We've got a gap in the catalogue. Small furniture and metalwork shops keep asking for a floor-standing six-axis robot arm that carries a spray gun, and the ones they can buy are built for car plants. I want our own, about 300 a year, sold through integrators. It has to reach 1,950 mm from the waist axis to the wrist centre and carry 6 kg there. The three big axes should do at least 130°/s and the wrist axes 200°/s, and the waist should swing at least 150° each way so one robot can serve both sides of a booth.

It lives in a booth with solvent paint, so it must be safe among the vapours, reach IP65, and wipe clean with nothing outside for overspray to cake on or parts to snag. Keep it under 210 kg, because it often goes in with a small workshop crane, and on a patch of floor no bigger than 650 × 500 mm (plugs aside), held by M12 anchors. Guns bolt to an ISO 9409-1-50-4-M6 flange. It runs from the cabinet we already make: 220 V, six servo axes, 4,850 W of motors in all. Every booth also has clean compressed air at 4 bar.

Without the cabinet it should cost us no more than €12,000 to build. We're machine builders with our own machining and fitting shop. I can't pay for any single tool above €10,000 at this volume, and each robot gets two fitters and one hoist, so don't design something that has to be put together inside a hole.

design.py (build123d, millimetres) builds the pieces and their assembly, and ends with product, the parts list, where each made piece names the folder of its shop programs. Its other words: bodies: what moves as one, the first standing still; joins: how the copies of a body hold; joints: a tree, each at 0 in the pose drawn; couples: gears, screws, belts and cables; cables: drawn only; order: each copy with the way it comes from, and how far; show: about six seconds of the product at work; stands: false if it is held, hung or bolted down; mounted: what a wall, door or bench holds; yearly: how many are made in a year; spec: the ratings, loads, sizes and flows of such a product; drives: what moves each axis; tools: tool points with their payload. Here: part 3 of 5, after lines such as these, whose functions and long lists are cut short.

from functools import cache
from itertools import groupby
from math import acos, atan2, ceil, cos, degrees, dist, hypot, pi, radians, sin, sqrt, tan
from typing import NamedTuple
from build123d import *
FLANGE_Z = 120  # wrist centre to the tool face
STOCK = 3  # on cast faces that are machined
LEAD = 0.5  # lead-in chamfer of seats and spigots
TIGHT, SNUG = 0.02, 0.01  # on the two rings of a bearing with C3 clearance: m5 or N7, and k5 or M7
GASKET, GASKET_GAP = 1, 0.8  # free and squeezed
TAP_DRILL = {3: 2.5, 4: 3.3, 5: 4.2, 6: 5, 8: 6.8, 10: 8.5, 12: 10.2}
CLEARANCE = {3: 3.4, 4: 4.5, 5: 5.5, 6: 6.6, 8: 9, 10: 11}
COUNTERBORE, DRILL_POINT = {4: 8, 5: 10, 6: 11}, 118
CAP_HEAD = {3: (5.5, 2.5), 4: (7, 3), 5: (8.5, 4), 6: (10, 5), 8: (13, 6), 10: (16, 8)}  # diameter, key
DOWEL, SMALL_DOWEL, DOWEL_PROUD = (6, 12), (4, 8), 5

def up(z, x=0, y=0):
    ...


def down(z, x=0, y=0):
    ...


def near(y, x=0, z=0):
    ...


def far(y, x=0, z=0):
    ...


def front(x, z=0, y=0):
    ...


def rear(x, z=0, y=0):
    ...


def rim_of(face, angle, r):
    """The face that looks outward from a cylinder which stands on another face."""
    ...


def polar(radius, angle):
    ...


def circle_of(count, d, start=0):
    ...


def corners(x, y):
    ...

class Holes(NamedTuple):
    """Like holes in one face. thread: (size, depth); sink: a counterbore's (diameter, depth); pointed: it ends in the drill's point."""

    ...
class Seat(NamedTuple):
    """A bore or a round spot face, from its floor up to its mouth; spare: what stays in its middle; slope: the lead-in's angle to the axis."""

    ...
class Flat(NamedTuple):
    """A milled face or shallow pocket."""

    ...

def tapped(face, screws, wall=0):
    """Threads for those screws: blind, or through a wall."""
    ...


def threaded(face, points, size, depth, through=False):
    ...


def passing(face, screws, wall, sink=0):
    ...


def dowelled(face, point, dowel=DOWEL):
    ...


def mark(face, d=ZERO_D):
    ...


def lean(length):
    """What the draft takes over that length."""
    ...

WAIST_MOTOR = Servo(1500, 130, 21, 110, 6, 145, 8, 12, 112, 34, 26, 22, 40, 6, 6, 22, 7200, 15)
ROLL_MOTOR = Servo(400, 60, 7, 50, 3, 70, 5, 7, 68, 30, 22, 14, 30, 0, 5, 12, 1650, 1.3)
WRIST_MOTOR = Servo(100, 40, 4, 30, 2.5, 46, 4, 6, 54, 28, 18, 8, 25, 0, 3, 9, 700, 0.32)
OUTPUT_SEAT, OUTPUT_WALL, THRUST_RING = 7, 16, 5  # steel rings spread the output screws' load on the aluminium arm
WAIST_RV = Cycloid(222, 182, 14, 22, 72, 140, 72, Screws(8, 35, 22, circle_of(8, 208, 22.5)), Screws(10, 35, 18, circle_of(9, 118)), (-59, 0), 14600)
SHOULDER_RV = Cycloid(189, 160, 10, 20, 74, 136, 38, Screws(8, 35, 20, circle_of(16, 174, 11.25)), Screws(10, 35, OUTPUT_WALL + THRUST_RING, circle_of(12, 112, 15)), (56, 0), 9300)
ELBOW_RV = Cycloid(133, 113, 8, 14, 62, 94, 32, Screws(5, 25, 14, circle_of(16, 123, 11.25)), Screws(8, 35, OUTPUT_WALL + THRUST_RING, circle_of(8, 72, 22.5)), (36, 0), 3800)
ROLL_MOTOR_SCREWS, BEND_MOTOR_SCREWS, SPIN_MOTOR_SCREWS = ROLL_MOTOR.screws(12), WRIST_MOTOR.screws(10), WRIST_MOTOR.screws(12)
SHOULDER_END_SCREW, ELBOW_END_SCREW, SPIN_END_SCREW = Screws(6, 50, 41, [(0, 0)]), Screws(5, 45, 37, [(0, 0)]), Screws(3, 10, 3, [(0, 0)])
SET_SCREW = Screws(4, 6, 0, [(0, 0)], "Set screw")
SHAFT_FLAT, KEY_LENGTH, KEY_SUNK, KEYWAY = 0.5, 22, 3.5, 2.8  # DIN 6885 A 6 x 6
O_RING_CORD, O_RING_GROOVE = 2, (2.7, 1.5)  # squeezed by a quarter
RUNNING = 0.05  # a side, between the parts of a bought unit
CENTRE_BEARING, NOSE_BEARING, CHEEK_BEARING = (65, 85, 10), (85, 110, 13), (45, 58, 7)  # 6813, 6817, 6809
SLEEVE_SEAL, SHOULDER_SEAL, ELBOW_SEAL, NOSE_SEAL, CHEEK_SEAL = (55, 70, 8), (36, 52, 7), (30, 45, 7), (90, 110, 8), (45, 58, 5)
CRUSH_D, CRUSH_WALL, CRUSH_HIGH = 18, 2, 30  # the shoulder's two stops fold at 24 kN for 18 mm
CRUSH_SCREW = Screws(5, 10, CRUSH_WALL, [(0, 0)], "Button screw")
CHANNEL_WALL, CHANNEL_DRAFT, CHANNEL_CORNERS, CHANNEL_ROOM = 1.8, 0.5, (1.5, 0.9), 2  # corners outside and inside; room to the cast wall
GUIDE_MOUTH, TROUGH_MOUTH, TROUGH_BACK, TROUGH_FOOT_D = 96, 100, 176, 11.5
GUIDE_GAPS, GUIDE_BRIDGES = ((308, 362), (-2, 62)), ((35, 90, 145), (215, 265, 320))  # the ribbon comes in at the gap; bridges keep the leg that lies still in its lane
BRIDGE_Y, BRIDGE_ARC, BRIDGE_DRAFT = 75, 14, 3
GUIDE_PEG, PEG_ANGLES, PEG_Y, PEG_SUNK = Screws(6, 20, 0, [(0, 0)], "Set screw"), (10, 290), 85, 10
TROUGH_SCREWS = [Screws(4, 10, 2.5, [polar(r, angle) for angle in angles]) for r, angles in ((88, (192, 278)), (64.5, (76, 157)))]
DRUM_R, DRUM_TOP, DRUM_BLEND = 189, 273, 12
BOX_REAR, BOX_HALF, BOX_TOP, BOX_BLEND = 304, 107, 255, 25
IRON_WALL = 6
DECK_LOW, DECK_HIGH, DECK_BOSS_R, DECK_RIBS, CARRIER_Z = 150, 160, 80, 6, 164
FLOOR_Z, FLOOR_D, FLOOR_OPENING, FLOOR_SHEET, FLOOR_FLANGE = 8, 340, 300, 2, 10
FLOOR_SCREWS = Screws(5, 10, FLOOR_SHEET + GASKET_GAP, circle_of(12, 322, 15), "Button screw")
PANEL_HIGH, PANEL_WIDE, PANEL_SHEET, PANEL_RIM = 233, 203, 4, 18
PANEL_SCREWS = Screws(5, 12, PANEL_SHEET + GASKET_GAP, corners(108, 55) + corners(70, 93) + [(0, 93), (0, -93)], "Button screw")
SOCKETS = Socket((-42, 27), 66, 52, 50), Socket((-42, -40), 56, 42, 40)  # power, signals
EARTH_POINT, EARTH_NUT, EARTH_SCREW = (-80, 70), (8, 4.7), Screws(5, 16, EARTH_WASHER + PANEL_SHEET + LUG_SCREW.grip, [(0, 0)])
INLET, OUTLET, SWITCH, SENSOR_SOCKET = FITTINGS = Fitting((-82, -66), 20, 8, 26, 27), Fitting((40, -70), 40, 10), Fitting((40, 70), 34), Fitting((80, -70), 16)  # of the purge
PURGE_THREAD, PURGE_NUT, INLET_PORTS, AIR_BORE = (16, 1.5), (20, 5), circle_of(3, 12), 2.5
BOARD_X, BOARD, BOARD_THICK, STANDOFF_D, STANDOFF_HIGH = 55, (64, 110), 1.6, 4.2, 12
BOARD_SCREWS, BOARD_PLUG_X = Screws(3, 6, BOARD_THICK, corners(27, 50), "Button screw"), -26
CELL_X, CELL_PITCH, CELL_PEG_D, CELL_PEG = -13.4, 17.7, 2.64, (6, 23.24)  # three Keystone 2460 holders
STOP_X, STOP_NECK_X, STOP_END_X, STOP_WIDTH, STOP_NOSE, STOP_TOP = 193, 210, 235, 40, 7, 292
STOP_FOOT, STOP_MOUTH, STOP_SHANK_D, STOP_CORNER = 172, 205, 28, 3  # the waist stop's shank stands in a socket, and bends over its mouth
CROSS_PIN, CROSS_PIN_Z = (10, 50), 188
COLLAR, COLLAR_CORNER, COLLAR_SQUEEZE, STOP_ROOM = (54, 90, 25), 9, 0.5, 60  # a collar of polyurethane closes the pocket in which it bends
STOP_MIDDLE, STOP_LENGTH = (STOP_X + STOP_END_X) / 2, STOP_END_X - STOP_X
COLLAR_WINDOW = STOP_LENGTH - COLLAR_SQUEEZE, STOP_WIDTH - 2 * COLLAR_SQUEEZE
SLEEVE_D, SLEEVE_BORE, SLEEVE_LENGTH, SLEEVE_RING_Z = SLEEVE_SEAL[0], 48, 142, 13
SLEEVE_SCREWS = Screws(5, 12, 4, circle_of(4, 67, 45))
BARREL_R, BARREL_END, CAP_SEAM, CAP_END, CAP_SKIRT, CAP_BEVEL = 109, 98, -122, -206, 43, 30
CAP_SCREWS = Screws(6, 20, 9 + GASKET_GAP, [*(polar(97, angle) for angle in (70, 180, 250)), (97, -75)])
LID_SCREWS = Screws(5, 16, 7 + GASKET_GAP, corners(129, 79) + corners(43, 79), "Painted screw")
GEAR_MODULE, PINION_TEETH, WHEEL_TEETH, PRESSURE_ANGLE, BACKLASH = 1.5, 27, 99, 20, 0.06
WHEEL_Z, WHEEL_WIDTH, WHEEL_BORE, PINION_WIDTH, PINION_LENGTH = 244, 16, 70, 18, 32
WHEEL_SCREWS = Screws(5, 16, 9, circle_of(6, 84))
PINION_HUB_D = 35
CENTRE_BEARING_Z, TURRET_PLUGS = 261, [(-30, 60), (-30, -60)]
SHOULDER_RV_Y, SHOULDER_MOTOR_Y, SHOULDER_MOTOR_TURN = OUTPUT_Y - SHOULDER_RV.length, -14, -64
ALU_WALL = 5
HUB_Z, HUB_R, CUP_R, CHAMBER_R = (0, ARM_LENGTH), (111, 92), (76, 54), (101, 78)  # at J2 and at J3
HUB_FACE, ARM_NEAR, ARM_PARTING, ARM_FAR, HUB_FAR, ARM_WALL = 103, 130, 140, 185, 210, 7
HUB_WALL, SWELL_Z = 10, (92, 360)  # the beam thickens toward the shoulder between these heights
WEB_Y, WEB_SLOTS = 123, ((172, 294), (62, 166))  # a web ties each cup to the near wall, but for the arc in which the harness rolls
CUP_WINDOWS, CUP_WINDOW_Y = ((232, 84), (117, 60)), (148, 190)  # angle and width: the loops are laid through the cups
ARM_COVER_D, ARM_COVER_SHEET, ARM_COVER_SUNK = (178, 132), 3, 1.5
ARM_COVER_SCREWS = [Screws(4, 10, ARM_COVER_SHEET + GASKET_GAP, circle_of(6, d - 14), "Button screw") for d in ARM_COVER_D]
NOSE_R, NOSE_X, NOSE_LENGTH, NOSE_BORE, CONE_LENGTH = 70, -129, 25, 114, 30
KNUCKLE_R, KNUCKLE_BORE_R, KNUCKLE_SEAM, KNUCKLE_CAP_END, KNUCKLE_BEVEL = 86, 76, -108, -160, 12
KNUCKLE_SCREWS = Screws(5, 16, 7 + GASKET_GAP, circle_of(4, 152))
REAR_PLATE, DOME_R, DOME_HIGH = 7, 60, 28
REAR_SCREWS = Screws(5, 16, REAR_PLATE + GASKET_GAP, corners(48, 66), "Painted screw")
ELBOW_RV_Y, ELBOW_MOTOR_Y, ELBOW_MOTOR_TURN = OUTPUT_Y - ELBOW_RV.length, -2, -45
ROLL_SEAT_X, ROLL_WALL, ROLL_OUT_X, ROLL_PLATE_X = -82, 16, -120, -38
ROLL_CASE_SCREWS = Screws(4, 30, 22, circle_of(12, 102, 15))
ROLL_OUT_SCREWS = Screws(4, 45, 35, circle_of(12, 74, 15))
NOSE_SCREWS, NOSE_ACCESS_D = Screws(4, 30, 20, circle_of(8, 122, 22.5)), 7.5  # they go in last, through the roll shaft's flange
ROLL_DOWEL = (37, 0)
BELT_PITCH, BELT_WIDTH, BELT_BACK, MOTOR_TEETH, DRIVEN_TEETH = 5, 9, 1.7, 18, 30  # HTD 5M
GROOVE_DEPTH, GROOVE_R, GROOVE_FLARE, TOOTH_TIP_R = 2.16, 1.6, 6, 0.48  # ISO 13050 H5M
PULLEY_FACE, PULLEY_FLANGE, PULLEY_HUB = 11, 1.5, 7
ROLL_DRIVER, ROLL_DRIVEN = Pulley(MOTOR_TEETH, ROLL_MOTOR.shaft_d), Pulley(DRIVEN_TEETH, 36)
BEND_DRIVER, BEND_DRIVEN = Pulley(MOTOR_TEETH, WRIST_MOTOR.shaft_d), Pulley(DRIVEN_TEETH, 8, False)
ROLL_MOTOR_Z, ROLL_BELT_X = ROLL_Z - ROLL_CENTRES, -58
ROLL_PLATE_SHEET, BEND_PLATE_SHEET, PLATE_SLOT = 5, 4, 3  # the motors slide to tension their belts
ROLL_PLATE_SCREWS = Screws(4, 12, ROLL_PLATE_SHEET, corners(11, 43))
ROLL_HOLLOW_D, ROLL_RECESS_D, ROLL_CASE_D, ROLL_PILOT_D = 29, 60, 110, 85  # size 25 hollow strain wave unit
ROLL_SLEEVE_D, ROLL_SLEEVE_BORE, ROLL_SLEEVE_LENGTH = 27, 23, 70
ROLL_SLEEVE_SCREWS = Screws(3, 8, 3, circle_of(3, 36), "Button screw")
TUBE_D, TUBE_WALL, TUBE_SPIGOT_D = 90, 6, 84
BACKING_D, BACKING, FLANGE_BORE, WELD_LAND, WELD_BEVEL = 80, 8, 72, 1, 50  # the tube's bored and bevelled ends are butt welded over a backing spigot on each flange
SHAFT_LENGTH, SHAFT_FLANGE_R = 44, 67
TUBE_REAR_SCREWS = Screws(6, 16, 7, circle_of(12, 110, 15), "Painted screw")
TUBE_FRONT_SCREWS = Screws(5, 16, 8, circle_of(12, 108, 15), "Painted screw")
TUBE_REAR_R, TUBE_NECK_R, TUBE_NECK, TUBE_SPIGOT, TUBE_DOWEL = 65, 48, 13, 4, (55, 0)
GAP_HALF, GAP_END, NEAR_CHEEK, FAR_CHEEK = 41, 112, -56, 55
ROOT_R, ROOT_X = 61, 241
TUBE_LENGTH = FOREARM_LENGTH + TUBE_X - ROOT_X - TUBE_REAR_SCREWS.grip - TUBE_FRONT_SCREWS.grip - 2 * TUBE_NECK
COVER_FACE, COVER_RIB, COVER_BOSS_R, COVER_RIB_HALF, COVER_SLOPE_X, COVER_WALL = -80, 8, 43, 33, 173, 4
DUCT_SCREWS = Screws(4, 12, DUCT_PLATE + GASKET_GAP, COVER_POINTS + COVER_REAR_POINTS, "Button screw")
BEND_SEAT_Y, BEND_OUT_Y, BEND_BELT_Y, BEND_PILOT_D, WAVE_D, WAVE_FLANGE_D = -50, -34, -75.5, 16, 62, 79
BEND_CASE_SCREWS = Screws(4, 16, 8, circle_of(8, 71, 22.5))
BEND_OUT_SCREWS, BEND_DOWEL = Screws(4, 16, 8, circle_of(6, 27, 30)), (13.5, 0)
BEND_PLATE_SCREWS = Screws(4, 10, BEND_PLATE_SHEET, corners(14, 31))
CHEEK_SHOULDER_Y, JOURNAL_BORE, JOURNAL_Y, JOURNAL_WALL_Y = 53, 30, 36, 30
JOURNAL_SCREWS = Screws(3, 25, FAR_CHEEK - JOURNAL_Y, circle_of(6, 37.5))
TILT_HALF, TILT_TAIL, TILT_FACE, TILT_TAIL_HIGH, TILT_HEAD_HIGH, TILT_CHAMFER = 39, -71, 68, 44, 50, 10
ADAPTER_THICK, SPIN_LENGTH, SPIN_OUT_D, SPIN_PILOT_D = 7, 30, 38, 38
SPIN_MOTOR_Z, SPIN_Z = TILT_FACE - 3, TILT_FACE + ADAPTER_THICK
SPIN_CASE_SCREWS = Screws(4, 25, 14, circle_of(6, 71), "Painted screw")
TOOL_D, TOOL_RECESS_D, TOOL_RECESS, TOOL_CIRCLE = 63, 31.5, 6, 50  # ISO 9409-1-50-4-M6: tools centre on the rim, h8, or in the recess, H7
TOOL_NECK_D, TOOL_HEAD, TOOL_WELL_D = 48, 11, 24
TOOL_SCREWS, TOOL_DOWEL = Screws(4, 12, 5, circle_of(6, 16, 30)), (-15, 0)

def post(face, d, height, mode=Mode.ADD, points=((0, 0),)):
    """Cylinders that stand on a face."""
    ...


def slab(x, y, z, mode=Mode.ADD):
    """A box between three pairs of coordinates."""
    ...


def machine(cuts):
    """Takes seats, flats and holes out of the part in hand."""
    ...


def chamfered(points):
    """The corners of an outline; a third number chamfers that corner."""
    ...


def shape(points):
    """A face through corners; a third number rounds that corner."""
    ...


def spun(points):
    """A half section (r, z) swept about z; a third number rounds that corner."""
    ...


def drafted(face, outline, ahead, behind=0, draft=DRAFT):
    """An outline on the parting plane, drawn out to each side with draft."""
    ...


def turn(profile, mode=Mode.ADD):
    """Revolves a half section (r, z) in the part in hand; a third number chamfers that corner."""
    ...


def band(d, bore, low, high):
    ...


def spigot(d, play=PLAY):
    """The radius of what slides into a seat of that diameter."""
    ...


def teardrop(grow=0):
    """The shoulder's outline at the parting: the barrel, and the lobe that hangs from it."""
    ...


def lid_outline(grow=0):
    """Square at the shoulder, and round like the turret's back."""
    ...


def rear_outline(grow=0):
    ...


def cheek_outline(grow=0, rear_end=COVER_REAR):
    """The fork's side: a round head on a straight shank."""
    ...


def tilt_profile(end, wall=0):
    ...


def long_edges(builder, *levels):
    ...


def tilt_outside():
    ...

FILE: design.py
BEND_HEAD_Y = BEND_OUT_Y + BEND_OUT_SCREWS.grip


def tilt_room():
    """The flange motor's room"""
    left = ALU_WALL - TILT_HALF
    with BuildPart() as room:
        extrude(near(JOURNAL_WALL_Y) * tilt_profile(TILT_FACE - 18, ALU_WALL + 1), JOURNAL_WALL_Y - left)
        chamfer(long_edges(room, JOURNAL_WALL_Y, left), TILT_CHAMFER - 2)
        add(far(left).location * spun([(0, -1), (30, -1), (24, BEND_HEAD_Y + STOCK - left), (0, BEND_HEAD_Y + STOCK - left)]), mode=Mode.SUBTRACT)
        post(up(TILT_FACE - 20), WAVE_D - 2 * STOCK, 35)
        post(far(JOURNAL_WALL_Y - 1), JOURNAL_BORE - 2 * STOCK, 20)
    return room.part


TILT_CUTS = {
    "front face": Flat(up(TILT_FACE), 2 * TILT_HEAD_HIGH + 4, 2 * TILT_HALF + 4),
    "adapter seat": Seat(up(TILT_FACE - 19), WAVE_D, 19, LEAD),
    "output face": Seat(near(BEND_OUT_Y), 42, 6),
    "journal seat": Seat(far(JOURNAL_Y), CHEEK_BEARING[0], TILT_HALF - JOURNAL_Y, LEAD),
    "cable way": Seat(far(JOURNAL_WALL_Y - 1), JOURNAL_BORE, JOURNAL_Y + 1 - JOURNAL_WALL_Y, LEAD),
    "journal threads": tapped(far(JOURNAL_Y), JOURNAL_SCREWS, JOURNAL_Y - JOURNAL_WALL_Y),
    "screw ways": Holes(far(JOURNAL_Y), BEND_OUT_SCREWS.points, COUNTERBORE[BEND_OUT_SCREWS.size], JOURNAL_Y - BEND_HEAD_Y),  # through the far wall, down to the heads' seats
    "pilot hole": Holes(far(BEND_HEAD_Y + STOCK), [(0, 0)], BEND_PILOT_D, BEND_OUT_SCREWS.grip + STOCK, True, reamed=True),
    "output screw holes": passing(near(BEND_OUT_Y), BEND_OUT_SCREWS, BEND_OUT_SCREWS.grip),
    "output dowel": dowelled(near(BEND_OUT_Y), BEND_DOWEL, SMALL_DOWEL),
    "adapter threads": tapped(up(TILT_FACE), SPIN_CASE_SCREWS),
    "bend zero": mark(front(lean(22) - (TILT_TAIL_HIGH + TILT_HEAD_HIGH) / 2, 0, 22)),
    "spin zero": mark(front(-TILT_HEAD_HIGH, TILT_FACE - 8)),
}


def make_tilt_body():
    with BuildPart() as body:
        add(tilt_outside())
        add(tilt_room(), mode=Mode.SUBTRACT)
        machine(TILT_CUTS)
    return body.part


# ================================================================ turned pieces
SLEEVE_PROFILE = [(SLEEVE_BORE / 2, 0, 1), (39, 0, LEAD), (39, SLEEVE_SCREWS.grip), (spigot(SLEEVE_D), SLEEVE_SCREWS.grip), (spigot(SLEEVE_D), SLEEVE_LENGTH, 1), (SLEEVE_BORE / 2, SLEEVE_LENGTH, 1)]
SLEEVE_GROOVE = SLEEVE_D - 2 * O_RING_GROOVE[1], SLEEVE_RING_Z - O_RING_GROOVE[0] / 2, SLEEVE_RING_Z + O_RING_GROOVE[0] / 2
SLEEVE_CUTS = {"screw holes": passing(down(0), SLEEVE_SCREWS, SLEEVE_SCREWS.grip)}


def make_waist_sleeve():
    """Stands still in the hollow reducer, and keeps the harness off the gears"""
    with BuildPart() as sleeve:
        turn(SLEEVE_PROFILE)
        turn(band(SLEEVE_D + 1, *SLEEVE_GROOVE), Mode.SUBTRACT)
        machine(SLEEVE_CUTS)
    return sleeve.part


def tip_r(teeth):
    return GEAR_MODULE * (teeth + 2) / 2


def cut_teeth(teeth, width):
    """Takes the involute gaps out of the blank in hand; a tooth stands on +x."""
    pitch_r, pressure = GEAR_MODULE * teeth / 2, radians(PRESSURE_ANGLE)
    base_r, root_r = pitch_r * cos(pressure), pitch_r - 1.25 * GEAR_MODULE

    def flank(r, side):
        roll = acos(min(1, base_r / r))
        half = (pi * GEAR_MODULE / 2 + BACKLASH) / (2 * pitch_r) + tan(roll) - roll - tan(pressure) + pressure
        return polar(r, 180 / teeth + side * degrees(half))

    start = max(base_r, root_r)
    radii = [start + (tip_r(teeth) + 0.3 - start) * share for share in (0, 0.1, 0.25, 0.5, 0.75, 1)]
    edges = [Edge.make_spline([Vector(flank(r, side)) for r in radii]) for side in (1, -1)]
    foot = [flank(r, side) for r, side in ((start, 1), (root_r, 1), (root_r, -1), (start, -1))]
    edges += [Edge.make_line(a, b) for a, b in zip(foot, foot[1:]) if a != b] + [Edge.make_line(flank(radii[-1], 1), flank(radii[-1], -1))]
    gap = Solid.extrude(Face(Wire(edges)), (0, 0, width))
    add([Rot(0, 0, k * 360 / teeth) * gap for k in range(teeth)], mode=Mode.SUBTRACT)


WHEEL_PROFILE = [(WHEEL_BORE / 2, 0, LEAD), (tip_r(WHEEL_TEETH), 0, LEAD), (tip_r(WHEEL_TEETH), WHEEL_WIDTH, LEAD), (66, WHEEL_WIDTH), (59, WHEEL_SCREWS.grip), (WHEEL_BORE / 2, WHEEL_SCREWS.grip, LEAD)]
WHEEL_CUTS = {"screw holes": passing(down(0), WHEEL_SCREWS, WHEEL_SCREWS.grip)}


def make_centre_gear():
    with BuildPart() as wheel:
        turn(WHEEL_PROFILE)
        cut_teeth(WHEEL_TEETH, WHEEL_WIDTH)
        machine(WHEEL_CUTS)
    return wheel.part


PINION_PROFILE = [(WAIST_MOTOR.shaft_d / 2, 0, LEAD), (tip_r(PINION_TEETH), 0, LEAD), (tip_r(PINION_TEETH), PINION_WIDTH, LEAD), (PINION_HUB_D / 2, PINION_WIDTH),
                  (PINION_HUB_D / 2, PINION_LENGTH, LEAD), (WAIST_MOTOR.shaft_d / 2, PINION_LENGTH, LEAD)]
PINION_SET_Z = (PINION_WIDTH + PINION_LENGTH) / 2
PINION_CUTS = {"set screw thread": threaded(far(PINION_HUB_D / 2, 0, PINION_SET_Z), SET_SCREW.points, SET_SCREW.size, (PINION_HUB_D - WAIST_MOTOR.shaft_d) / 2, True)}


def keyway(motor, low, high):
    slab((0, motor.shaft_d / 2 + KEYWAY), (-motor.key / 2, motor.key / 2), (low, high), Mode.SUBTRACT)


def make_waist_pinion():
    with BuildPart() as pinion:
        turn(PINION_PROFILE)
        cut_teeth(PINION_TEETH, PINION_WIDTH)
        keyway(WAIST_MOTOR, 0, PINION_LENGTH)
        machine(PINION_CUTS)
    return pinion.part


# The ring is screwed tight last, where the bearing on the bolted roll shaft has put it; the bearing's outer ring floats in it.
NOSE_BEARING_Z, NOSE_FLOAT, NOSE_SPIGOT_R = 3, 0.5, spigot(NOSE_BORE, 0.4)
NOSE_PROFILE = [(51, -3, LEAD), (NOSE_SPIGOT_R, -3, LEAD), (NOSE_SPIGOT_R, 0), (NOSE_R, 0, LEAD), (NOSE_R, NOSE_LENGTH, 1), (NOSE_BEARING[1] / 2, NOSE_LENGTH, LEAD),
                (NOSE_BEARING[1] / 2, NOSE_BEARING_Z - NOSE_FLOAT), (51, NOSE_BEARING_Z - NOSE_FLOAT)]
NOSE_CUTS = {"screw holes": passing(up(NOSE_LENGTH), NOSE_SCREWS, NOSE_LENGTH, NOSE_LENGTH - NOSE_SCREWS.grip), "roll zero": mark(far(NOSE_R, 0, NOSE_LENGTH - 8))}


def make_nose_ring():
    with BuildPart() as nose:
        turn(NOSE_PROFILE)
        machine(NOSE_CUTS)
    return nose.part


SHAFT_SEAT_Z = ROLL_OUT_X - NOSE_X + NOSE_BEARING_Z  # where the nose bearing begins
SHAFT_SHOULDER_Z, SHAFT_SEAT_R, SHAFT_WEB = SHAFT_SEAT_Z + NOSE_BEARING[2], (NOSE_BEARING[0] + SNUG) / 2, 4
SHAFT_PROFILE = [(ROLL_SLEEVE_D / 2, -3, LEAD), (spigot(ROLL_RECESS_D), -3, LEAD), (spigot(ROLL_RECESS_D), 0), (NOSE_BEARING[0] / 2 - 0.4, 0, LEAD), (NOSE_BEARING[0] / 2 - 0.4, SHAFT_SEAT_Z - 2),
                 (SHAFT_SEAT_R, SHAFT_SEAT_Z - 1), (SHAFT_SEAT_R, SHAFT_SHOULDER_Z), (NOSE_SEAL[0] / 2, SHAFT_SHOULDER_Z, LEAD), (NOSE_SEAL[0] / 2, ROLL_OUT_SCREWS.grip),
                 (SHAFT_FLANGE_R, ROLL_OUT_SCREWS.grip, LEAD), (SHAFT_FLANGE_R, SHAFT_LENGTH, 1), (TUBE_SPIGOT_D / 2, SHAFT_LENGTH, LEAD), (TUBE_SPIGOT_D / 2, ROLL_OUT_SCREWS.grip),
                 (31, ROLL_OUT_SCREWS.grip, LEAD), (31, SHAFT_WEB), (ROLL_SLEEVE_D / 2, SHAFT_WEB, LEAD)]
SHAFT_CUTS = {
    "screw holes": passing(up(ROLL_OUT_SCREWS.grip), ROLL_OUT_SCREWS, ROLL_OUT_SCREWS.grip),
    "tube threads": tapped(up(SHAFT_LENGTH), TUBE_REAR_SCREWS, SHAFT_LENGTH - ROLL_OUT_SCREWS.grip),
    "tube dowel": dowelled(up(SHAFT_LENGTH), TUBE_DOWEL, SMALL_DOWEL),
    "pin hole": dowelled(down(0), ROLL_DOWEL, SMALL_DOWEL),
    "access holes": Holes(up(SHAFT_LENGTH), NOSE_SCREWS.points, NOSE_ACCESS_D, SHAFT_LENGTH - ROLL_OUT_SCREWS.grip, True),
    "roll zero": mark(far(SHAFT_FLANGE_R, 0, (SHAFT_LENGTH + ROLL_OUT_SCREWS.grip) / 2)),
    "sleeve threads": tapped(up(SHAFT_WEB), ROLL_SLEEVE_SCREWS, SHAFT_WEB + 3),
}


def make_roll_shaft():
    with BuildPart() as shaft:
        turn(SHAFT_PROFILE)
        machine(SHAFT_CUTS)
    return shaft.part


LINER_R, LINER_TOP = spigot(ROLL_SLEEVE_D, 0.1), SHAFT_WEB + ROLL_SLEEVE_SCREWS.grip
LINER_PROFILE = [(ROLL_SLEEVE_BORE / 2, -ROLL_SLEEVE_LENGTH, LEAD), (LINER_R, -ROLL_SLEEVE_LENGTH, LEAD), (LINER_R, SHAFT_WEB), (22, SHAFT_WEB), (22, LINER_TOP, LEAD), (ROLL_SLEEVE_BORE / 2, LINER_TOP, 1)]
LINER_CUTS = {"screw holes": passing(up(LINER_TOP), ROLL_SLEEVE_SCREWS, ROLL_SLEEVE_SCREWS.grip)}


def make_roll_sleeve():
    """Keeps the wrist's cables off the reducer's fast hollow shaft"""
    with BuildPart() as sleeve:
        turn(LINER_PROFILE)
        machine(LINER_CUTS)
    return sleeve.part


FLANGE_SPIGOT_R = spigot(TUBE_SPIGOT_D, 0.08)


def flange_profile(r, screws, stock=0):
    """The forearm tube is TIG butt welded to its neck, through the whole wall; stock stays on face and spigot until then."""
    end, bore, backing = screws.grip + TUBE_NECK, FLANGE_BORE / 2, spigot(BACKING_D, 0.1)
    return [(bore, -TUBE_SPIGOT, LEAD), (FLANGE_SPIGOT_R + stock, -TUBE_SPIGOT, LEAD + stock), (FLANGE_SPIGOT_R + stock, -stock), (r, -stock, LEAD + stock), (r, screws.grip, LEAD),
            (TUBE_NECK_R, screws.grip), (TUBE_NECK_R, end - 1.5), (BACKING_D / 2 + WELD_LAND, end), (backing, end), (backing, end + BACKING, 1), (bore, end + BACKING, 1)]


def flange_cuts(screws):
    return {"screw holes": passing(down(0), screws, screws.grip), "dowel hole": dowelled(down(0), TUBE_DOWEL, SMALL_DOWEL)}


def make_rear_flange():
    with BuildPart() as flange:
        turn(flange_profile(TUBE_REAR_R, TUBE_REAR_SCREWS))
        machine(flange_cuts(TUBE_REAR_SCREWS))
    return flange.part


def make_front_flange():
    with BuildPart() as flange:
        turn(flange_profile(ROOT_R, TUBE_FRONT_SCREWS))
        machine(flange_cuts(TUBE_FRONT_SCREWS))
    return flange.part


def tube_profile():
    """Each end is bored for a flange's backing spigot, and bevelled down to a land."""
    r, bore, seat, land = TUBE_D / 2, TUBE_D / 2 - TUBE_WALL, BACKING_D / 2, BACKING_D / 2 + WELD_LAND
    end = [(bore, BACKING + 6), (seat, BACKING + 2), (seat, 0), (land, 0), (r, (r - land) * tan(radians(WELD_BEVEL)))]
    return [*end, *((x, TUBE_LENGTH - z) for x, z in reversed(end))]


def make_forearm_tube():
    with BuildPart() as tube:
        turn(tube_profile())
    return tube.part


PULLEY_LENGTH = PULLEY_HUB + PULLEY_FLANGE + PULLEY_FACE


def pulley_r(pulley):
    """Over the teeth; the belt's cords lie 0.57 further out."""
    return round(pulley.teeth * BELT_PITCH / (2 * pi) - 0.57, 2)


def hub_r(pulley):
    return pulley.bore / 2 + SET_SCREW.length


def teeth_z(pulley):
    return PULLEY_HUB + PULLEY_FLANGE * pulley.flange_at_hub


def pulley_profile(pulley):
    r, rim, start = pulley_r(pulley), pulley_r(pulley) + 3, teeth_z(pulley)
    if pulley.flange_at_hub:
        outside = [(rim, PULLEY_HUB), (rim, start), (r, start), (r, PULLEY_LENGTH)]
    else:
        outside = [(r, start), (r, start + PULLEY_FACE), (rim, start + PULLEY_FACE), (rim, PULLEY_LENGTH)]
    return [(pulley.bore / 2, 0, LEAD), (hub_r(pulley), 0, LEAD), (hub_r(pulley), PULLEY_HUB), *outside, (pulley.bore / 2, PULLEY_LENGTH, LEAD)]


def pulley_cuts(pulley):
    return {"set screw thread": threaded(rear(hub_r(pulley), PULLEY_HUB / 2), SET_SCREW.points, SET_SCREW.size, SET_SCREW.length, True)}


def groove_side(pulley):
    """One side of the groove on +x: the centres of its root and of the tooth's tip, both ends of the flank between them, and where the tip runs into the rim."""
    r, along, across = pulley_r(pulley), Vector(polar(1, GROOVE_FLARE)), Vector(polar(1, GROOVE_FLARE + 90))
    root = Vector(r - GROOVE_DEPTH + GROOVE_R, 0)
    beside = root + across * (GROOVE_R + TOOTH_TIP_R)
    tip = beside + along * (sqrt((r - TOOTH_TIP_R) ** 2 - beside.dot(across) ** 2) - beside.dot(along))
    return [(p.X, p.Y) for p in (root, tip, root + across * GROOVE_R, tip - across * TOOTH_TIP_R, tip.normalized() * r)]


def groove_face(pulley):
    _, _, low, high, mouth = groove_side(pulley)
    r = pulley_r(pulley)
    with BuildSketch() as groove:
        with BuildLine():
            RadiusArc((r - GROOVE_DEPTH, 0), low, GROOVE_R)
            Line(low, high)
            RadiusArc(high, mouth, -TOOTH_TIP_R)
            Polyline(mouth, (r + 1, mouth[1]), (r + 1, 0))
            mirror(about=Plane.XZ)
        make_face()
    return groove.face()


def make_pulley(pulley):
    groove = groove_face(pulley)
    with BuildPart() as wheel:
        turn(pulley_profile(pulley))
        with BuildSketch(up(teeth_z(pulley))):
            with PolarLocations(0, pulley.teeth):
                add(groove)
        extrude(amount=PULLEY_FACE, mode=Mode.SUBTRACT)
        machine(pulley_cuts(pulley))
    return wheel.part


def make_roll_motor_pulley():
    return make_pulley(ROLL_DRIVER)


def make_roll_pulley():
    return make_pulley(ROLL_DRIVEN)


def make_bend_motor_pulley():
    return make_pulley(BEND_DRIVER)


def make_bend_pulley():
    return make_pulley(BEND_DRIVEN)


ADAPTER_LENGTH = SPIN_Z - SPIN_MOTOR_Z
ADAPTER_PROFILE = [(WRIST_MOTOR.pilot_d / 2, 0, LEAD), (spigot(WAVE_D), 0, LEAD), (spigot(WAVE_D), ADAPTER_LENGTH - ADAPTER_THICK), (WAVE_FLANGE_D / 2, ADAPTER_LENGTH - ADAPTER_THICK, 0.3),
                   (WAVE_FLANGE_D / 2, ADAPTER_LENGTH, 0.3), (SPIN_PILOT_D / 2, ADAPTER_LENGTH, LEAD), (SPIN_PILOT_D / 2, ADAPTER_LENGTH - 4), (WRIST_MOTOR.pilot_d / 2, ADAPTER_LENGTH - 4)]
ADAPTER_CUTS = {"motor threads": tapped(up(ADAPTER_LENGTH), SPIN_MOTOR_SCREWS, ADAPTER_LENGTH), "screw holes": passing(up(ADAPTER_LENGTH), SPIN_CASE_SCREWS, ADAPTER_THICK)}


def make_spin_adapter():
    with BuildPart() as adapter:
        turn(ADAPTER_PROFILE)
        machine(ADAPTER_CUTS)
    return adapter.part


JOURNAL_R, JOURNAL_LENGTH = spigot(CHEEK_BEARING[0], SNUG), JOURNAL_SCREWS.grip  # h5: it slides through the bearing into its seat in the tilt body, and is screwed there
JOURNAL_PROFILE = [(JOURNAL_BORE / 2, 0, 1), (JOURNAL_R, 0, LEAD), (JOURNAL_R, JOURNAL_LENGTH, LEAD), (JOURNAL_BORE / 2, JOURNAL_LENGTH, 1)]
JOURNAL_CUTS = {"screw holes": passing(up(JOURNAL_LENGTH), JOURNAL_SCREWS, JOURNAL_LENGTH)}


def make_tilt_journal():
    """Carries the tilt body in the far cheek; the flange motor's cables pass through it"""
    with BuildPart() as journal:
        turn(JOURNAL_PROFILE)
        machine(JOURNAL_CUTS)
    return journal.part


TOOL_LENGTH = FLANGE_Z - SPIN_Z - SPIN_LENGTH
TOOL_PROFILE = [(0, 0), (SPIN_OUT_D / 2, 0), (SPIN_OUT_D / 2, -2, LEAD), (TOOL_NECK_D / 2, -2, LEAD), (TOOL_NECK_D / 2, TOOL_LENGTH - TOOL_HEAD), (spigot(TOOL_D), TOOL_LENGTH - TOOL_HEAD, LEAD),
                (spigot(TOOL_D), TOOL_LENGTH, 1), (TOOL_RECESS_D / 2, TOOL_LENGTH, LEAD), (TOOL_RECESS_D / 2, TOOL_LENGTH - TOOL_RECESS), (TOOL_WELL_D / 2, TOOL_LENGTH - TOOL_RECESS),
                (TOOL_WELL_D / 2, TOOL_SCREWS.grip), (0, TOOL_SCREWS.grip)]
TOOL_CUTS = {
    "screw holes": passing(up(TOOL_SCREWS.grip), TOOL_SCREWS, TOOL_SCREWS.grip),
    "tool threads": Holes(up(TOOL_LENGTH), circle_of(4, TOOL_CIRCLE, 45), TAP_DRILL[6], 9, thread=(6, 7.5)),
    "pin hole": dowelled(up(TOOL_LENGTH), (TOOL_CIRCLE / 2, 0)),
    "output dowel": dowelled(down(0), TOOL_DOWEL, SMALL_DOWEL),
    "spin zero": mark(front(-TOOL_D / 2, TOOL_LENGTH - TOOL_HEAD / 2)),
}


def make_tool_flange():
    with BuildPart() as flange:
        turn(TOOL_PROFILE)
        machine(TOOL_CUTS)
    return flange.part


CRUSH_PROFILE = [(CLEARANCE[CRUSH_SCREW.size] / 2, 0), (CRUSH_D / 2, 0, LEAD), (CRUSH_D / 2, CRUSH_HIGH, LEAD), (CRUSH_D / 2 - CRUSH_WALL, CRUSH_HIGH), (CRUSH_D / 2 - CRUSH_WALL, CRUSH_SCREW.grip),
                 (CLEARANCE[CRUSH_SCREW.size] / 2, CRUSH_SCREW.grip)]


def make_shoulder_stop():
    """A cup of mild steel. It bears the drive's peak torque; an overrun at full speed folds it, by 15 mm and 360 J, and it is then renewed"""
    with BuildPart() as cup:
        turn(CRUSH_PROFILE)
    return cup.part


# ================================================================ milled pieces
def stop_outline():
    return shape([(*p, STOP_CORNER) for p in corners(STOP_LENGTH / 2, STOP_WIDTH / 2)])


NOTCH = 30  # square, and open to two sides
STOP_SHANK = BOX_TOP - COLLAR[2] - STOP_FOOT
SHANK_PROFILE = [(0, 0), (spigot(STOP_SHANK_D, 0.05), 0, 1), (spigot(STOP_SHANK_D, 0.05), STOP_SHANK), (0, STOP_SHANK)]
STOP_CUTS = {
    **{f"{name} notch": Flat(up(DRUM_TOP - STOP_FOOT, STOP_NECK_X - STOP_MIDDLE - NOTCH / 2, side * (STOP_NOSE + NOTCH) / 2), NOTCH, NOTCH, STOP_TOP - DRUM_TOP + 1, 5.5)
       for name, side in (("far", 1), ("near", -1))},
    "pin hole": Holes(rear(STOP_SHANK_D / 2, CROSS_PIN_Z - STOP_FOOT), [(0, 0)], CROSS_PIN[0] + 0.2, STOP_SHANK_D, True),
}


def make_waist_stop():
    """The turret's lug meets its nose from either side. It bears the drive's peak torque; an overrun at full speed, 365 J, bends it by 20 mm at 15 to 22 kN, and it is then renewed."""
    with BuildPart() as stop:
        turn(SHANK_PROFILE)
        extrude(up(STOP_SHANK) * stop_outline(), STOP_TOP - STOP_FOOT - STOP_SHANK)
        machine(STOP_CUTS)
    return stop.part


# ================================================================ sheet pieces
def make_round_plate(d, thickness, screws):
    with BuildPart() as plate:
        with BuildSketch():
            Circle(d / 2)
            with Locations(*screws.points):
                Circle(CLEARANCE[screws.size] / 2, mode=Mode.SUBTRACT)
        extrude(amount=thickness)
    return plate.part


def make_thrust_ring(rv, cup):
    """Lies under the heads of a reducer's output screws"""
    with BuildPart() as ring:
        add(make_round_plate(2 * (cup - ARM_WALL - 3), THRUST_RING, rv.out_screws))
        post(up(0), face_ring(rv) - 2, THRUST_RING, Mode.SUBTRACT)
    return ring.part


def make_shoulder_thrust_ring():
    return make_thrust_ring(SHOULDER_RV, CUP_R[0])


def make_elbow_thrust_ring():
    return make_thrust_ring(ELBOW_RV, CUP_R[1])


def make_waist_buffer():
    """The collar round the waist stop, which also closes its pocket"""
    with BuildPart() as collar:
        with BuildSketch():
            RectangleRounded(COLLAR[0] + 2 * COLLAR_SQUEEZE, COLLAR[1] + 2 * COLLAR_SQUEEZE, COLLAR_CORNER)
            RectangleRounded(*COLLAR_WINDOW, STOP_CORNER, mode=Mode.SUBTRACT)
        extrude(amount=COLLAR[2])
    return collar.part


def make_floor_plate():
    return make_round_plate(FLOOR_D, FLOOR_SHEET, FLOOR_SCREWS)


def make_hub_cover():
    return make_round_plate(ARM_COVER_D[0], ARM_COVER_SHEET, ARM_COVER_SCREWS[0])


def make_arm_cover():
    return make_round_plate(ARM_COVER_D[1], ARM_COVER_SHEET, ARM_COVER_SCREWS[1])


def panel_outline(rim=0):
    return shape([(*p, 2 if rim else 5) for p in corners(PANEL_HIGH / 2 - rim, PANEL_WIDE / 2 - rim)])


def panel_blank():
    with BuildSketch() as blank:
        add(panel_outline())
        for socket in SOCKETS:
            with Locations(socket.point):
                Circle(socket.body_d / 2 + 0.3, mode=Mode.SUBTRACT)
        with Locations(*(fitting.point for fitting in FITTINGS)):
            Circle(PURGE_THREAD[0] / 2 + 0.2, mode=Mode.SUBTRACT)
        with Locations(*PANEL_SCREWS.points, EARTH_POINT):
            Circle(CLEARANCE[PANEL_SCREWS.size] / 2, mode=Mode.SUBTRACT)
    return blank.face()


PANEL_CUTS = {
    **{f"{name} socket threads": tapped(up(PANEL_SHEET, *socket.point), socket.screws(), PANEL_SHEET) for name, socket in zip(("power", "signal"), SOCKETS)},
    "standoff holes": Holes(up(PANEL_SHEET, BOARD_X), BOARD_SCREWS.points, STANDOFF_D, PANEL_SHEET, True),
}


def make_connector_panel():
    with BuildPart() as panel:
        extrude(panel_blank(), PANEL_SHEET)
        machine(PANEL_CUTS)
    return panel.part


def plate_blank(motor, screws):
    """A motor's plate; its slots run along the belt."""
    x, y = screws.points[0]
    wide, wing = max(motor.frame / 2, x + 9), x + 8
    with BuildSketch() as blank:
        add(shape([(a * sx, b * sy, 4) for sx, sy in corners(1, 1) for a, b in [(wide, motor.frame / 2 + 1), (wing, y + 7)][:: sx * sy]]))
        Circle(motor.pilot_d / 2 + 0.1, mode=Mode.SUBTRACT)
        with Locations(*screws.points):
            SlotCenterToCenter(PLATE_SLOT, CLEARANCE[screws.size], mode=Mode.SUBTRACT)
    return blank.face()


ROLL_PLATE_CUTS = {"motor threads": tapped(up(ROLL_PLATE_SHEET), ROLL_MOTOR_SCREWS, ROLL_PLATE_SHEET)}
BEND_PLATE_CUTS = {"motor threads": tapped(up(BEND_PLATE_SHEET), BEND_MOTOR_SCREWS, BEND_PLATE_SHEET)}


def make_roll_motor_plate():
    with BuildPart() as plate:
        extrude(plate_blank(ROLL_MOTOR, ROLL_PLATE_SCREWS), ROLL_PLATE_SHEET)
        machine(ROLL_PLATE_CUTS)
    return plate.part


def make_bend_motor_plate():
    with BuildPart() as plate:
        extrude(plate_blank(WRIST_MOTOR, BEND_PLATE_SCREWS), BEND_PLATE_SHEET)
        machine(BEND_PLATE_CUTS)
    return plate.part


def make_gasket(outline, opening, screws):
    """A rim between two outlines, with an eye round each screw."""
    with BuildPart() as gasket:
        with BuildSketch():
            add(outline)
            add(opening, mode=Mode.SUBTRACT)
            with Locations(*screws.points):
                Circle(screws.size / 2 + 4.7)
                Circle(CLEARANCE[screws.size] / 2, mode=Mode.SUBTRACT)
            add(outline, mode=Mode.INTERSECT)
        extrude(amount=GASKET)
    return gasket.part


def disc(d):
    return Face(Wire.make_circle(d / 2))


def make_floor_gasket():
    return make_gasket(disc(FLOOR_D), disc(FLOOR_OPENING), FLOOR_SCREWS)


def make_panel_gasket():
    return make_gasket(panel_outline(), panel_outline(PANEL_RIM), PANEL_SCREWS)

def make_lid_gasket():
    return make_gasket(lid_outline(-0.5), lid_outline(-IRON_WALL - 4), LID_SCREWS)


def make_shoulder_gasket():
    return make_gasket(teardrop(lean(CAP_SEAM)), teardrop(-IRON_WALL - 3), CAP_SCREWS)


def make_elbow_gasket():
    return make_gasket(disc(2 * KNUCKLE_R + 2 * lean(KNUCKLE_SEAM)), disc(2 * KNUCKLE_BORE_R + 2), KNUCKLE_SCREWS)


def make_rear_gasket():
    return make_gasket(rear_outline(-0.5), disc(2 * DOME_R - 2 * ALU_WALL), REAR_SCREWS)


def make_hub_gasket():
    return make_gasket(disc(ARM_COVER_D[0]), disc(ARM_COVER_D[0] - 28), ARM_COVER_SCREWS[0])


def make_arm_gasket():
    return make_gasket(disc(ARM_COVER_D[1]), disc(ARM_COVER_D[1] - 28), ARM_COVER_SCREWS[1])


def make_wrist_gasket():
    return make_gasket(cheek_outline(-0.3), cheek_outline(-COVER_WALL - 2), DUCT_SCREWS)


def make_battery_board():
    """Three AA cells keep the six encoders' turn counts while the robot is off"""
    with BuildPart() as board:
        with BuildSketch():
            Rectangle(*BOARD)
            with Locations(*BOARD_SCREWS.points):
                Circle(1.6, mode=Mode.SUBTRACT)
            with Locations(*((CELL_X + k * CELL_PITCH + side * CELL_PEG[0], side * CELL_PEG[1]) for k in range(3) for side in (1, -1))):
                Circle(CELL_PEG_D / 2, mode=Mode.SUBTRACT)
        extrude(amount=BOARD_THICK)
    return board.part


# ================================================================ moulded pieces
# A channel stands about J2 (k = 0) or J3 (k = 1), with its z toward the near side. Its outside is the mould's cavity, and its room the core.
def channel_radii(k):
    """At the mouth; toward the back the draft gives the bore its play on the reducer's case."""
    return (SHOULDER_RV, ELBOW_RV)[k].pilot_d / 2, (CHAMBER_R[0], KNUCKLE_BORE_R)[k] - CHANNEL_ROOM


def channel_lean(length):
    return abs(length) * tan(radians(CHANNEL_DRAFT))


def channel_ring(k, mouth, back, wall=0):
    """The whole ring between two values of y, or with a wall its hollow."""
    (inner, outer), end, corner = channel_radii(k), back + (wall if back < mouth else -wall), CHANNEL_CORNERS[wall > 0]
    narrower = wall + channel_lean(end - mouth)
    return spun([(inner + wall, -mouth), (outer - wall, -mouth), (outer - narrower, -end, corner), (inner + narrower, -end, corner)])


def wedge(start, end):
    return shape([(0, 0), *(polar(200, angle) for angle in (start, (start + end) / 2, end))])


def guide_back(k):
    """The heads of the reducer's case screws, on which the guide lies."""
    rv, y = ((SHOULDER_RV, SHOULDER_RV_Y), (ELBOW_RV, ELBOW_RV_Y))[k]
    return y + rv.pilot + rv.flange + rv.case_screws.size


def under_bridges(k, top):
    """Floor and walls are open under each bridge, so that it leaves the mould."""
    return [drafted(up(-guide_back(k)), wedge(angle - BRIDGE_ARC / 2, angle + BRIDGE_ARC / 2), 0, top - guide_back(k), BRIDGE_DRAFT) for angle in GUIDE_BRIDGES[k]]


def guide_outside(k):
    with BuildPart() as guide:
        add(channel_ring(k, GUIDE_MOUTH, guide_back(k)))
        add(under_bridges(k, BRIDGE_Y), mode=Mode.SUBTRACT)
    return guide.part


def guide_room(k):
    r, depth = channel_radii(k)[0] + CHANNEL_WALL, GUIDE_MOUTH - guide_back(k)
    with BuildPart() as room:
        add(drafted(up(-GUIDE_MOUTH), wedge(*GUIDE_GAPS[k]), depth))
        turn([(0, -GUIDE_MOUTH), (r, -GUIDE_MOUTH), (r + lean(depth), -guide_back(k)), (0, -guide_back(k))], Mode.SUBTRACT)
        add(channel_ring(k, GUIDE_MOUTH, guide_back(k), CHANNEL_WALL))
        add(under_bridges(k, BRIDGE_Y + CHANNEL_WALL), mode=Mode.SUBTRACT)
    return room.part


def guide_cuts(k):
    return {"peg hole": Holes(rim_of(up(-PEG_Y), PEG_ANGLES[k], channel_radii(k)[1]), [(0, 0)], GUIDE_PEG.size + 0.2, CHANNEL_WALL + 1, True)}


def make_guide(k):
    """A ring on the reducer's case, with a floor over its screws and a wall along the casting."""
    with BuildPart() as guide:
        add(guide_outside(k))
        add(guide_room(k), mode=Mode.SUBTRACT)
        machine(guide_cuts(k))
    return guide.part


def make_shoulder_guide():
    return make_guide(0)


def make_harness_guide():
    return make_guide(1)


TROUGH_FOOT_Y = HUB_FAR - HUB_WALL


def trough_outside(k):
    """Its inner wall is open at the cup's window."""
    inner, depth = channel_radii(k)[0], TROUGH_BACK - TROUGH_MOUTH
    middle, half = CUP_WINDOWS[k][0], degrees(CUP_WINDOWS[k][1] / 2 / inner)
    window = (disc(2 * (inner + CHANNEL_WALL + lean(depth))) & wedge(middle - half, middle + half)).face()
    with BuildPart() as trough:
        add(channel_ring(k, TROUGH_MOUTH, TROUGH_BACK))
        add(drafted(up(-TROUGH_MOUTH), wedge(*WEB_SLOTS[k]), 0, depth), mode=Mode.INTERSECT)
        add(drafted(up(-TROUGH_BACK), window, TROUGH_BACK - CUP_WINDOW_Y[0]), mode=Mode.SUBTRACT)
        for point in TROUGH_SCREWS[k].points:
            add(drafted(up(CHANNEL_WALL - TROUGH_BACK, *point), disc(TROUGH_FOOT_D), 0, TROUGH_FOOT_Y + CHANNEL_WALL - TROUGH_BACK, CHANNEL_DRAFT))
    return trough.part


def trough_room(k):
    screws = TROUGH_SCREWS[k]
    r, hole, top = COUNTERBORE[screws.size] / 2, CLEARANCE[screws.size] / 2, TROUGH_FOOT_Y + CHANNEL_WALL - TROUGH_BACK
    with BuildPart() as room:
        add(channel_ring(k, TROUGH_MOUTH, TROUGH_BACK, CHANNEL_WALL))
        for point in screws.points:
            add(Pos(*point, -TROUGH_FOOT_Y) * spun([(0, 0), (hole, 0), (hole, screws.grip), (r, screws.grip), (r + channel_lean(top - screws.grip), top), (0, top)]))
    return room.part


def make_trough(k):
    """Lines the slot in the arm's web, and stands on two hollow feet."""
    with BuildPart() as trough:
        add(trough_outside(k))
        add(trough_room(k), mode=Mode.SUBTRACT)
    return trough.part


def make_shoulder_trough():
    return make_trough(0)


def make_elbow_trough():
    return make_trough(1)


# ================================================================ bought: servo motors
# A motor stands on its mounting face, with its shaft toward -z and its plugs toward +x.
def servo_section(motor):
    reach = motor.circle / 2 - CAP_HEAD[motor.screw][0] / 2 - 0.5
    return shape(chamfered([(*p, motor.frame - reach * sqrt(2)) for p in corners(motor.frame / 2, motor.frame / 2)]))


def plug_centre(motor, encoder=False):
    end = motor.stator + (motor.brake + motor.encoder) * encoder
    return Vector((motor.frame + motor.plug) / 2, (-0.55 if encoder else 0.55) * motor.plug, end - motor.plug / 2)


def servo_plug(motor, encoder=False):
    (x, y, z), half = plug_centre(motor, encoder), motor.plug / 2
    slab((motor.shaft_d / 2 + 2, x + half), (y - half, y + half), (z - half, z + half))


def rotor_core(motor, gap=0):
    return band(0.45 * motor.frame + 2 * gap, 0, motor.flange + 6 - gap, motor.stator - 8 + gap)


def make_stator(motor):
    with BuildPart() as stator:
        with BuildSketch():
            RectangleRounded(motor.frame, motor.frame, motor.corner)
        extrude(amount=motor.flange)
        extrude(servo_section(motor), motor.stator)
        turn([(0, 0), (0, -motor.pilot), (spigot(motor.pilot_d), -motor.pilot, LEAD), (spigot(motor.pilot_d), 0)])
        servo_plug(motor)
        turn(rotor_core(motor, 0.5), Mode.SUBTRACT)
        turn(band(motor.shaft_d + 2 * RUNNING, 0, -motor.pilot, motor.stator), Mode.SUBTRACT)
        machine({"screw holes": passing(down(0), motor.screws(), motor.flange)})
    return stator.part


def make_brake(motor):
    with BuildPart() as brake:
        extrude(up(motor.stator) * servo_section(motor), motor.brake)
        post(up(motor.stator), motor.shaft_d + 2 * RUNNING, motor.brake, Mode.SUBTRACT)
    return brake.part


def make_encoder(motor):
    start, r = motor.stator + motor.brake, 0.35 * motor.frame + 3
    with BuildPart() as encoder:
        turn([(0, start), (r, start), (r, start + motor.encoder, 2), (0, start + motor.encoder)])
        servo_plug(motor, True)
        post(up(start), motor.shaft_d + 2 * RUNNING, motor.encoder / 2 + 1, Mode.SUBTRACT)
    return encoder.part


def shaft_thread(motor):
    return threaded(down(-motor.shaft), [(0, 0)], motor.end_thread, 3 * motor.end_thread)


def key_seat(motor):
    return rear(motor.shaft_d / 2 - KEY_SUNK, 4 + KEY_LENGTH / 2 - motor.shaft)


def shaft_flat(d, low, high):
    slab((d / 2 - SHAFT_FLAT, d), (-d, d), (low, high), Mode.SUBTRACT)


def make_rotor(motor):
    r, end = motor.shaft_d / 2 - 0.005, motor.stator + motor.brake + motor.encoder / 2
    with BuildPart() as rotor:
        turn([(0, -motor.shaft), (r, -motor.shaft, LEAD), (r, end), (0, end)])
        turn(rotor_core(motor))
        if motor.key:
            with BuildSketch(key_seat(motor)):
                SlotOverall(KEY_LENGTH, motor.key)
            extrude(amount=motor.key, mode=Mode.SUBTRACT)
        else:
            shaft_flat(motor.shaft_d, -motor.shaft, -motor.pilot - 1)
        machine({"end thread": shaft_thread(motor)})
    return rotor.part


def make_key():
    with BuildPart() as key:
        with BuildSketch():
            SlotOverall(KEY_LENGTH, WAIST_MOTOR.key)
        extrude(amount=WAIST_MOTOR.key)
    return key.part


# ================================================================ bought: reducers
# A reducer stands on the face that its case is screwed to.
def out_z(rv):
    return rv.length - rv.pilot


def pilot_ring(rv):
    """The bore of the O-ring in the case's pilot."""
    return rv.pilot_d - 2 * O_RING_GROOVE[1]


def face_ring(rv):
    """The bore of the O-ring in the output face."""
    return 2 * (abs(rv.dowel[0]) - 10)


def carrier_waist(rv, gap=0):
    """The carrier's outside: two main bearings, and the discs between them."""
    r, low, high = spigot(rv.out_d) + gap, 4 - rv.pilot, out_z(rv)
    return [(r, low + 8), (r - 3, low + 8 + gap), (r - 3, high - 24 - gap), (r, high - 24)]


def make_cycloid_case(rv):
    r, bore, end, wide = spigot(rv.pilot_d), spigot(rv.out_d) + RUNNING, out_z(rv) - OUTPUT_SEAT - 3, O_RING_GROOVE[0]
    with BuildPart() as case:
        turn([(bore, -rv.pilot), (r, -rv.pilot, 1), (r, 0), (rv.flange_d / 2, 0, LEAD), (rv.flange_d / 2, rv.flange, LEAD), (r, rv.flange), (r, end, 1), (bore, end), *reversed(carrier_waist(rv, RUNNING))])
        turn(band(rv.flange_d, pilot_ring(rv), -(rv.pilot + wide) / 2, (wide - rv.pilot) / 2), Mode.SUBTRACT)
        machine({"screw holes": passing(down(0), rv.case_screws, rv.flange)})
    return case.part


def carrier_threads(rv):
    return tapped(up(out_z(rv)), rv.out_screws)


def make_cycloid_carrier(rv):
    r, low, high, (wide, deep) = spigot(rv.out_d), 1 - rv.pilot, out_z(rv), O_RING_GROOVE
    inner = face_ring(rv) + 0.4  # the ring is stretched on its groove's inner wall, and stays there face down
    with BuildPart() as carrier:
        turn([(rv.bore / 2, low), (r, low), *carrier_waist(rv), (r, high, LEAD), (rv.bore / 2, high)])
        turn(band(inner + 2 * wide, inner, high - deep, high), Mode.SUBTRACT)
        machine({"threads": carrier_threads(rv), "dowel": Holes(up(high), [rv.dowel], DOWEL[0] - TIGHT, DOWEL[1] - DOWEL_PROUD)})
    return carrier.part


SUN_THREADS = tapped(up(WHEEL_Z), WHEEL_SCREWS, 7)


def make_waist_sun():
    """The hollow input gear of the waist reducer, with a flange for the centre gear."""
    r, bore, top = WAIST_RV.bore / 2 - RUNNING, SLEEVE_D / 2 + 1, CENTRE_BEARING_Z + CENTRE_BEARING[2] - 0.5
    with BuildPart() as sun:
        turn([(bore, CARRIER_Z + 12), (r, CARRIER_Z + 12), (r, WHEEL_Z - 7), (50, WHEEL_Z - 7), (50, WHEEL_Z), (spigot(WHEEL_BORE), WHEEL_Z), (spigot(WHEEL_BORE), CENTRE_BEARING_Z, LEAD),
              ((CENTRE_BEARING[0] + SNUG) / 2, CENTRE_BEARING_Z), ((CENTRE_BEARING[0] + SNUG) / 2, top, LEAD), (bore, top)])
        machine({"threads": SUN_THREADS})
    return sun.part


def make_input_gear(motor, hub_d, end_screw):
    """Keyed on the motor's shaft, in the motor's own frame; the oil seal runs on its hub."""
    start, end, r = -motor.pilot - 2, -motor.shaft - end_screw.grip, hub_d / 2
    with BuildPart() as gear:
        turn([(motor.shaft_d / 2, start, LEAD), (r, start, 1), (r, -motor.shaft - 12, 1), (r - 6, -motor.shaft - 12), (r - 6, end, 1), (CLEARANCE[end_screw.size] / 2, end),
              (CLEARANCE[end_screw.size] / 2, -motor.shaft), (motor.shaft_d / 2, -motor.shaft)])
        keyway(motor, -motor.shaft, start)
    return gear.part


ROLL_OUT_Z, ROLL_PULLEY_Z = ROLL_SEAT_X - ROLL_OUT_X, ROLL_SEAT_X - ROLL_BELT_X + PULLEY_LENGTH - PULLEY_FACE / 2
ROLL_THREADS = tapped(up(ROLL_OUT_Z), ROLL_OUT_SCREWS)


def make_roll_case():
    r, high = ROLL_CASE_D / 2, ROLL_CASE_SCREWS.grip
    with BuildPart() as case:
        turn([(19 + RUNNING, -8), (spigot(ROLL_PILOT_D), -8, LEAD), (spigot(ROLL_PILOT_D), 0), (r, 0, LEAD), (r, high, LEAD), (42 + RUNNING, high), (42 + RUNNING, 16 + RUNNING),
              (44 + RUNNING, 16 + RUNNING), (44 + RUNNING, 2 - RUNNING), (19 + RUNNING, 2 - RUNNING)])
        machine({"screw holes": passing(down(0), ROLL_CASE_SCREWS, high)})
    return case.part


def make_roll_output():
    with BuildPart() as output:
        turn([(31, 2), (44, 2), (44, 16), (42, 16), (42, ROLL_OUT_Z, LEAD), (ROLL_RECESS_D / 2, ROLL_OUT_Z, LEAD), (ROLL_RECESS_D / 2, ROLL_OUT_Z - 3.5), (19 + RUNNING, ROLL_OUT_Z - 3.5), (19 + RUNNING, 18), (31, 18)])
        machine({"threads": ROLL_THREADS, "dowel": dowelled(up(ROLL_OUT_Z), ROLL_DOWEL, SMALL_DOWEL)})
    return output.part


def make_roll_generator():
    r, end, bore = ROLL_DRIVEN.bore / 2 - 0.005, ROLL_PULLEY_Z - PULLEY_LENGTH, ROLL_HOLLOW_D / 2
    with BuildPart() as generator:
        turn([(bore, end), (r, end, LEAD), (r, ROLL_PULLEY_Z), (19, ROLL_PULLEY_Z), (19, 3), (30.5, 3), (30.5, 17), (19, 17), (19, ROLL_OUT_Z - 5), (bore, ROLL_OUT_Z - 5)])
        shaft_flat(ROLL_DRIVEN.bore, end, ROLL_PULLEY_Z)
    return generator.part


BEND_OUT_Z, BEND_PULLEY_Z = BEND_SEAT_Y - BEND_OUT_Y, BEND_SEAT_Y - BEND_BELT_Y - PULLEY_HUB - PULLEY_FACE / 2
BEND_THREADS = tapped(down(BEND_OUT_Z), BEND_OUT_SCREWS)._replace(depth=10.5)


def make_bend_case():
    r, low, high = WAVE_FLANGE_D / 2, BEND_SEAT_Y + GAP_HALF, BEND_CASE_SCREWS.grip
    with BuildPart() as case:
        turn([(20 + RUNNING, low), (spigot(WAVE_D), low, LEAD), (spigot(WAVE_D), 0), (r, 0, LEAD), (r, high, LEAD), (28, high), (26, high + 3), (6 + RUNNING, high + 3), (6 + RUNNING, 5 + RUNNING),
              (26 + RUNNING, 5 + RUNNING), (26 + RUNNING, low + 3 - RUNNING), (20 + RUNNING, low + 3 - RUNNING)])
        machine({"screw holes": passing(down(0), BEND_CASE_SCREWS, high)})
    return case.part


def make_bend_output():
    low, pilot = BEND_SEAT_Y + GAP_HALF + 3, spigot(BEND_PILOT_D)
    with BuildPart() as output:
        turn([(0, BEND_OUT_Z - 4), (pilot, BEND_OUT_Z - 4, LEAD), (pilot, BEND_OUT_Z), (20, BEND_OUT_Z, LEAD), (20, low), (26, low), (26, 5), (21, 5), (21, -4), (0, -4)])
        machine({"threads": BEND_THREADS, "dowel": dowelled(down(BEND_OUT_Z), BEND_DOWEL, SMALL_DOWEL)})
    return output.part


def make_bend_generator():
    r, end = BEND_DRIVEN.bore / 2 - 0.005, BEND_PULLEY_Z + PULLEY_LENGTH - 1
    with BuildPart() as generator:
        turn([(0, -3), (20.5, -3), (20.5, 4), (6, 4), (6, BEND_PULLEY_Z), (r, BEND_PULLEY_Z), (r, end, LEAD), (0, end)])
        shaft_flat(BEND_DRIVEN.bore, BEND_PULLEY_Z, end)
    return generator.part


SPIN_THREADS = tapped(up(SPIN_LENGTH), TOOL_SCREWS, 8.5)


def make_spin_case():
    """Its front ring is held by twelve cap screws, whose heads stand round the tool flange's neck."""
    r, flange, mouth = WAVE_D / 2, SPIN_CASE_SCREWS.grip - ADAPTER_THICK, TOOL_NECK_D / 2 + 0.5
    with BuildPart() as case:
        turn([(9 + RUNNING, -3), (spigot(SPIN_PILOT_D), -3, LEAD), (spigot(SPIN_PILOT_D), 0), (WAVE_FLANGE_D / 2, 0, 0.3), (WAVE_FLANGE_D / 2, flange, LEAD), (r, flange), (r, SPIN_LENGTH, LEAD), (mouth, SPIN_LENGTH),
              (mouth, SPIN_LENGTH - 3), (20 + RUNNING, SPIN_LENGTH - 3), (20 + RUNNING, 22 + RUNNING), (26 + RUNNING, 22 + RUNNING), (26 + RUNNING, 3 - RUNNING), (9 + RUNNING, 3 - RUNNING)])
        post(up(SPIN_LENGTH), CAP_HEAD[3][0], 3, points=circle_of(12, 55, 15))
        machine({"screw holes": passing(down(0), SPIN_CASE_SCREWS, flange)})
    return case.part


def make_spin_output():
    with BuildPart() as output:
        turn([(21, 3), (26, 3), (26, 22), (20, 22), (20, SPIN_LENGTH - 3), (spigot(SPIN_OUT_D), SPIN_LENGTH - 3), (spigot(SPIN_OUT_D), SPIN_LENGTH, LEAD), (3.5, SPIN_LENGTH), (3.5, 21.5), (12, 21.5), (12, 16), (21, 16)])
        machine({"threads": SPIN_THREADS, "dowel": dowelled(up(SPIN_LENGTH), TOOL_DOWEL, SMALL_DOWEL)})
    return output.part


def make_spin_generator():
    """Its bore has the flat of the motor's shaft."""
    floor, r = WRIST_MOTOR.shaft - ADAPTER_LENGTH, WRIST_MOTOR.shaft_d / 2
    with BuildPart() as generator:
        turn([(r, -3, LEAD), (9, -3), (9, 4), (20.5, 4), (20.5, 13), (9, 13), (9, floor + SPIN_END_SCREW.grip), (1.7, floor + SPIN_END_SCREW.grip), (1.7, floor), (r, floor)])
        slab((r - SHAFT_FLAT + 0.01, r + 1), (-r, r), (-2, floor))
    return generator.part


# ================================================================ bought: bearings, seals, belts and fittings
def make_inner_ring(size):
    bore, d, width = size
    with BuildPart() as inner:
        turn([(bore / 2, 0, 0.3), (bore / 2 + (d - bore) / 7, 0), (bore / 2 + (d - bore) / 7, width), (bore / 2, width, 0.3)])
    return inner.part
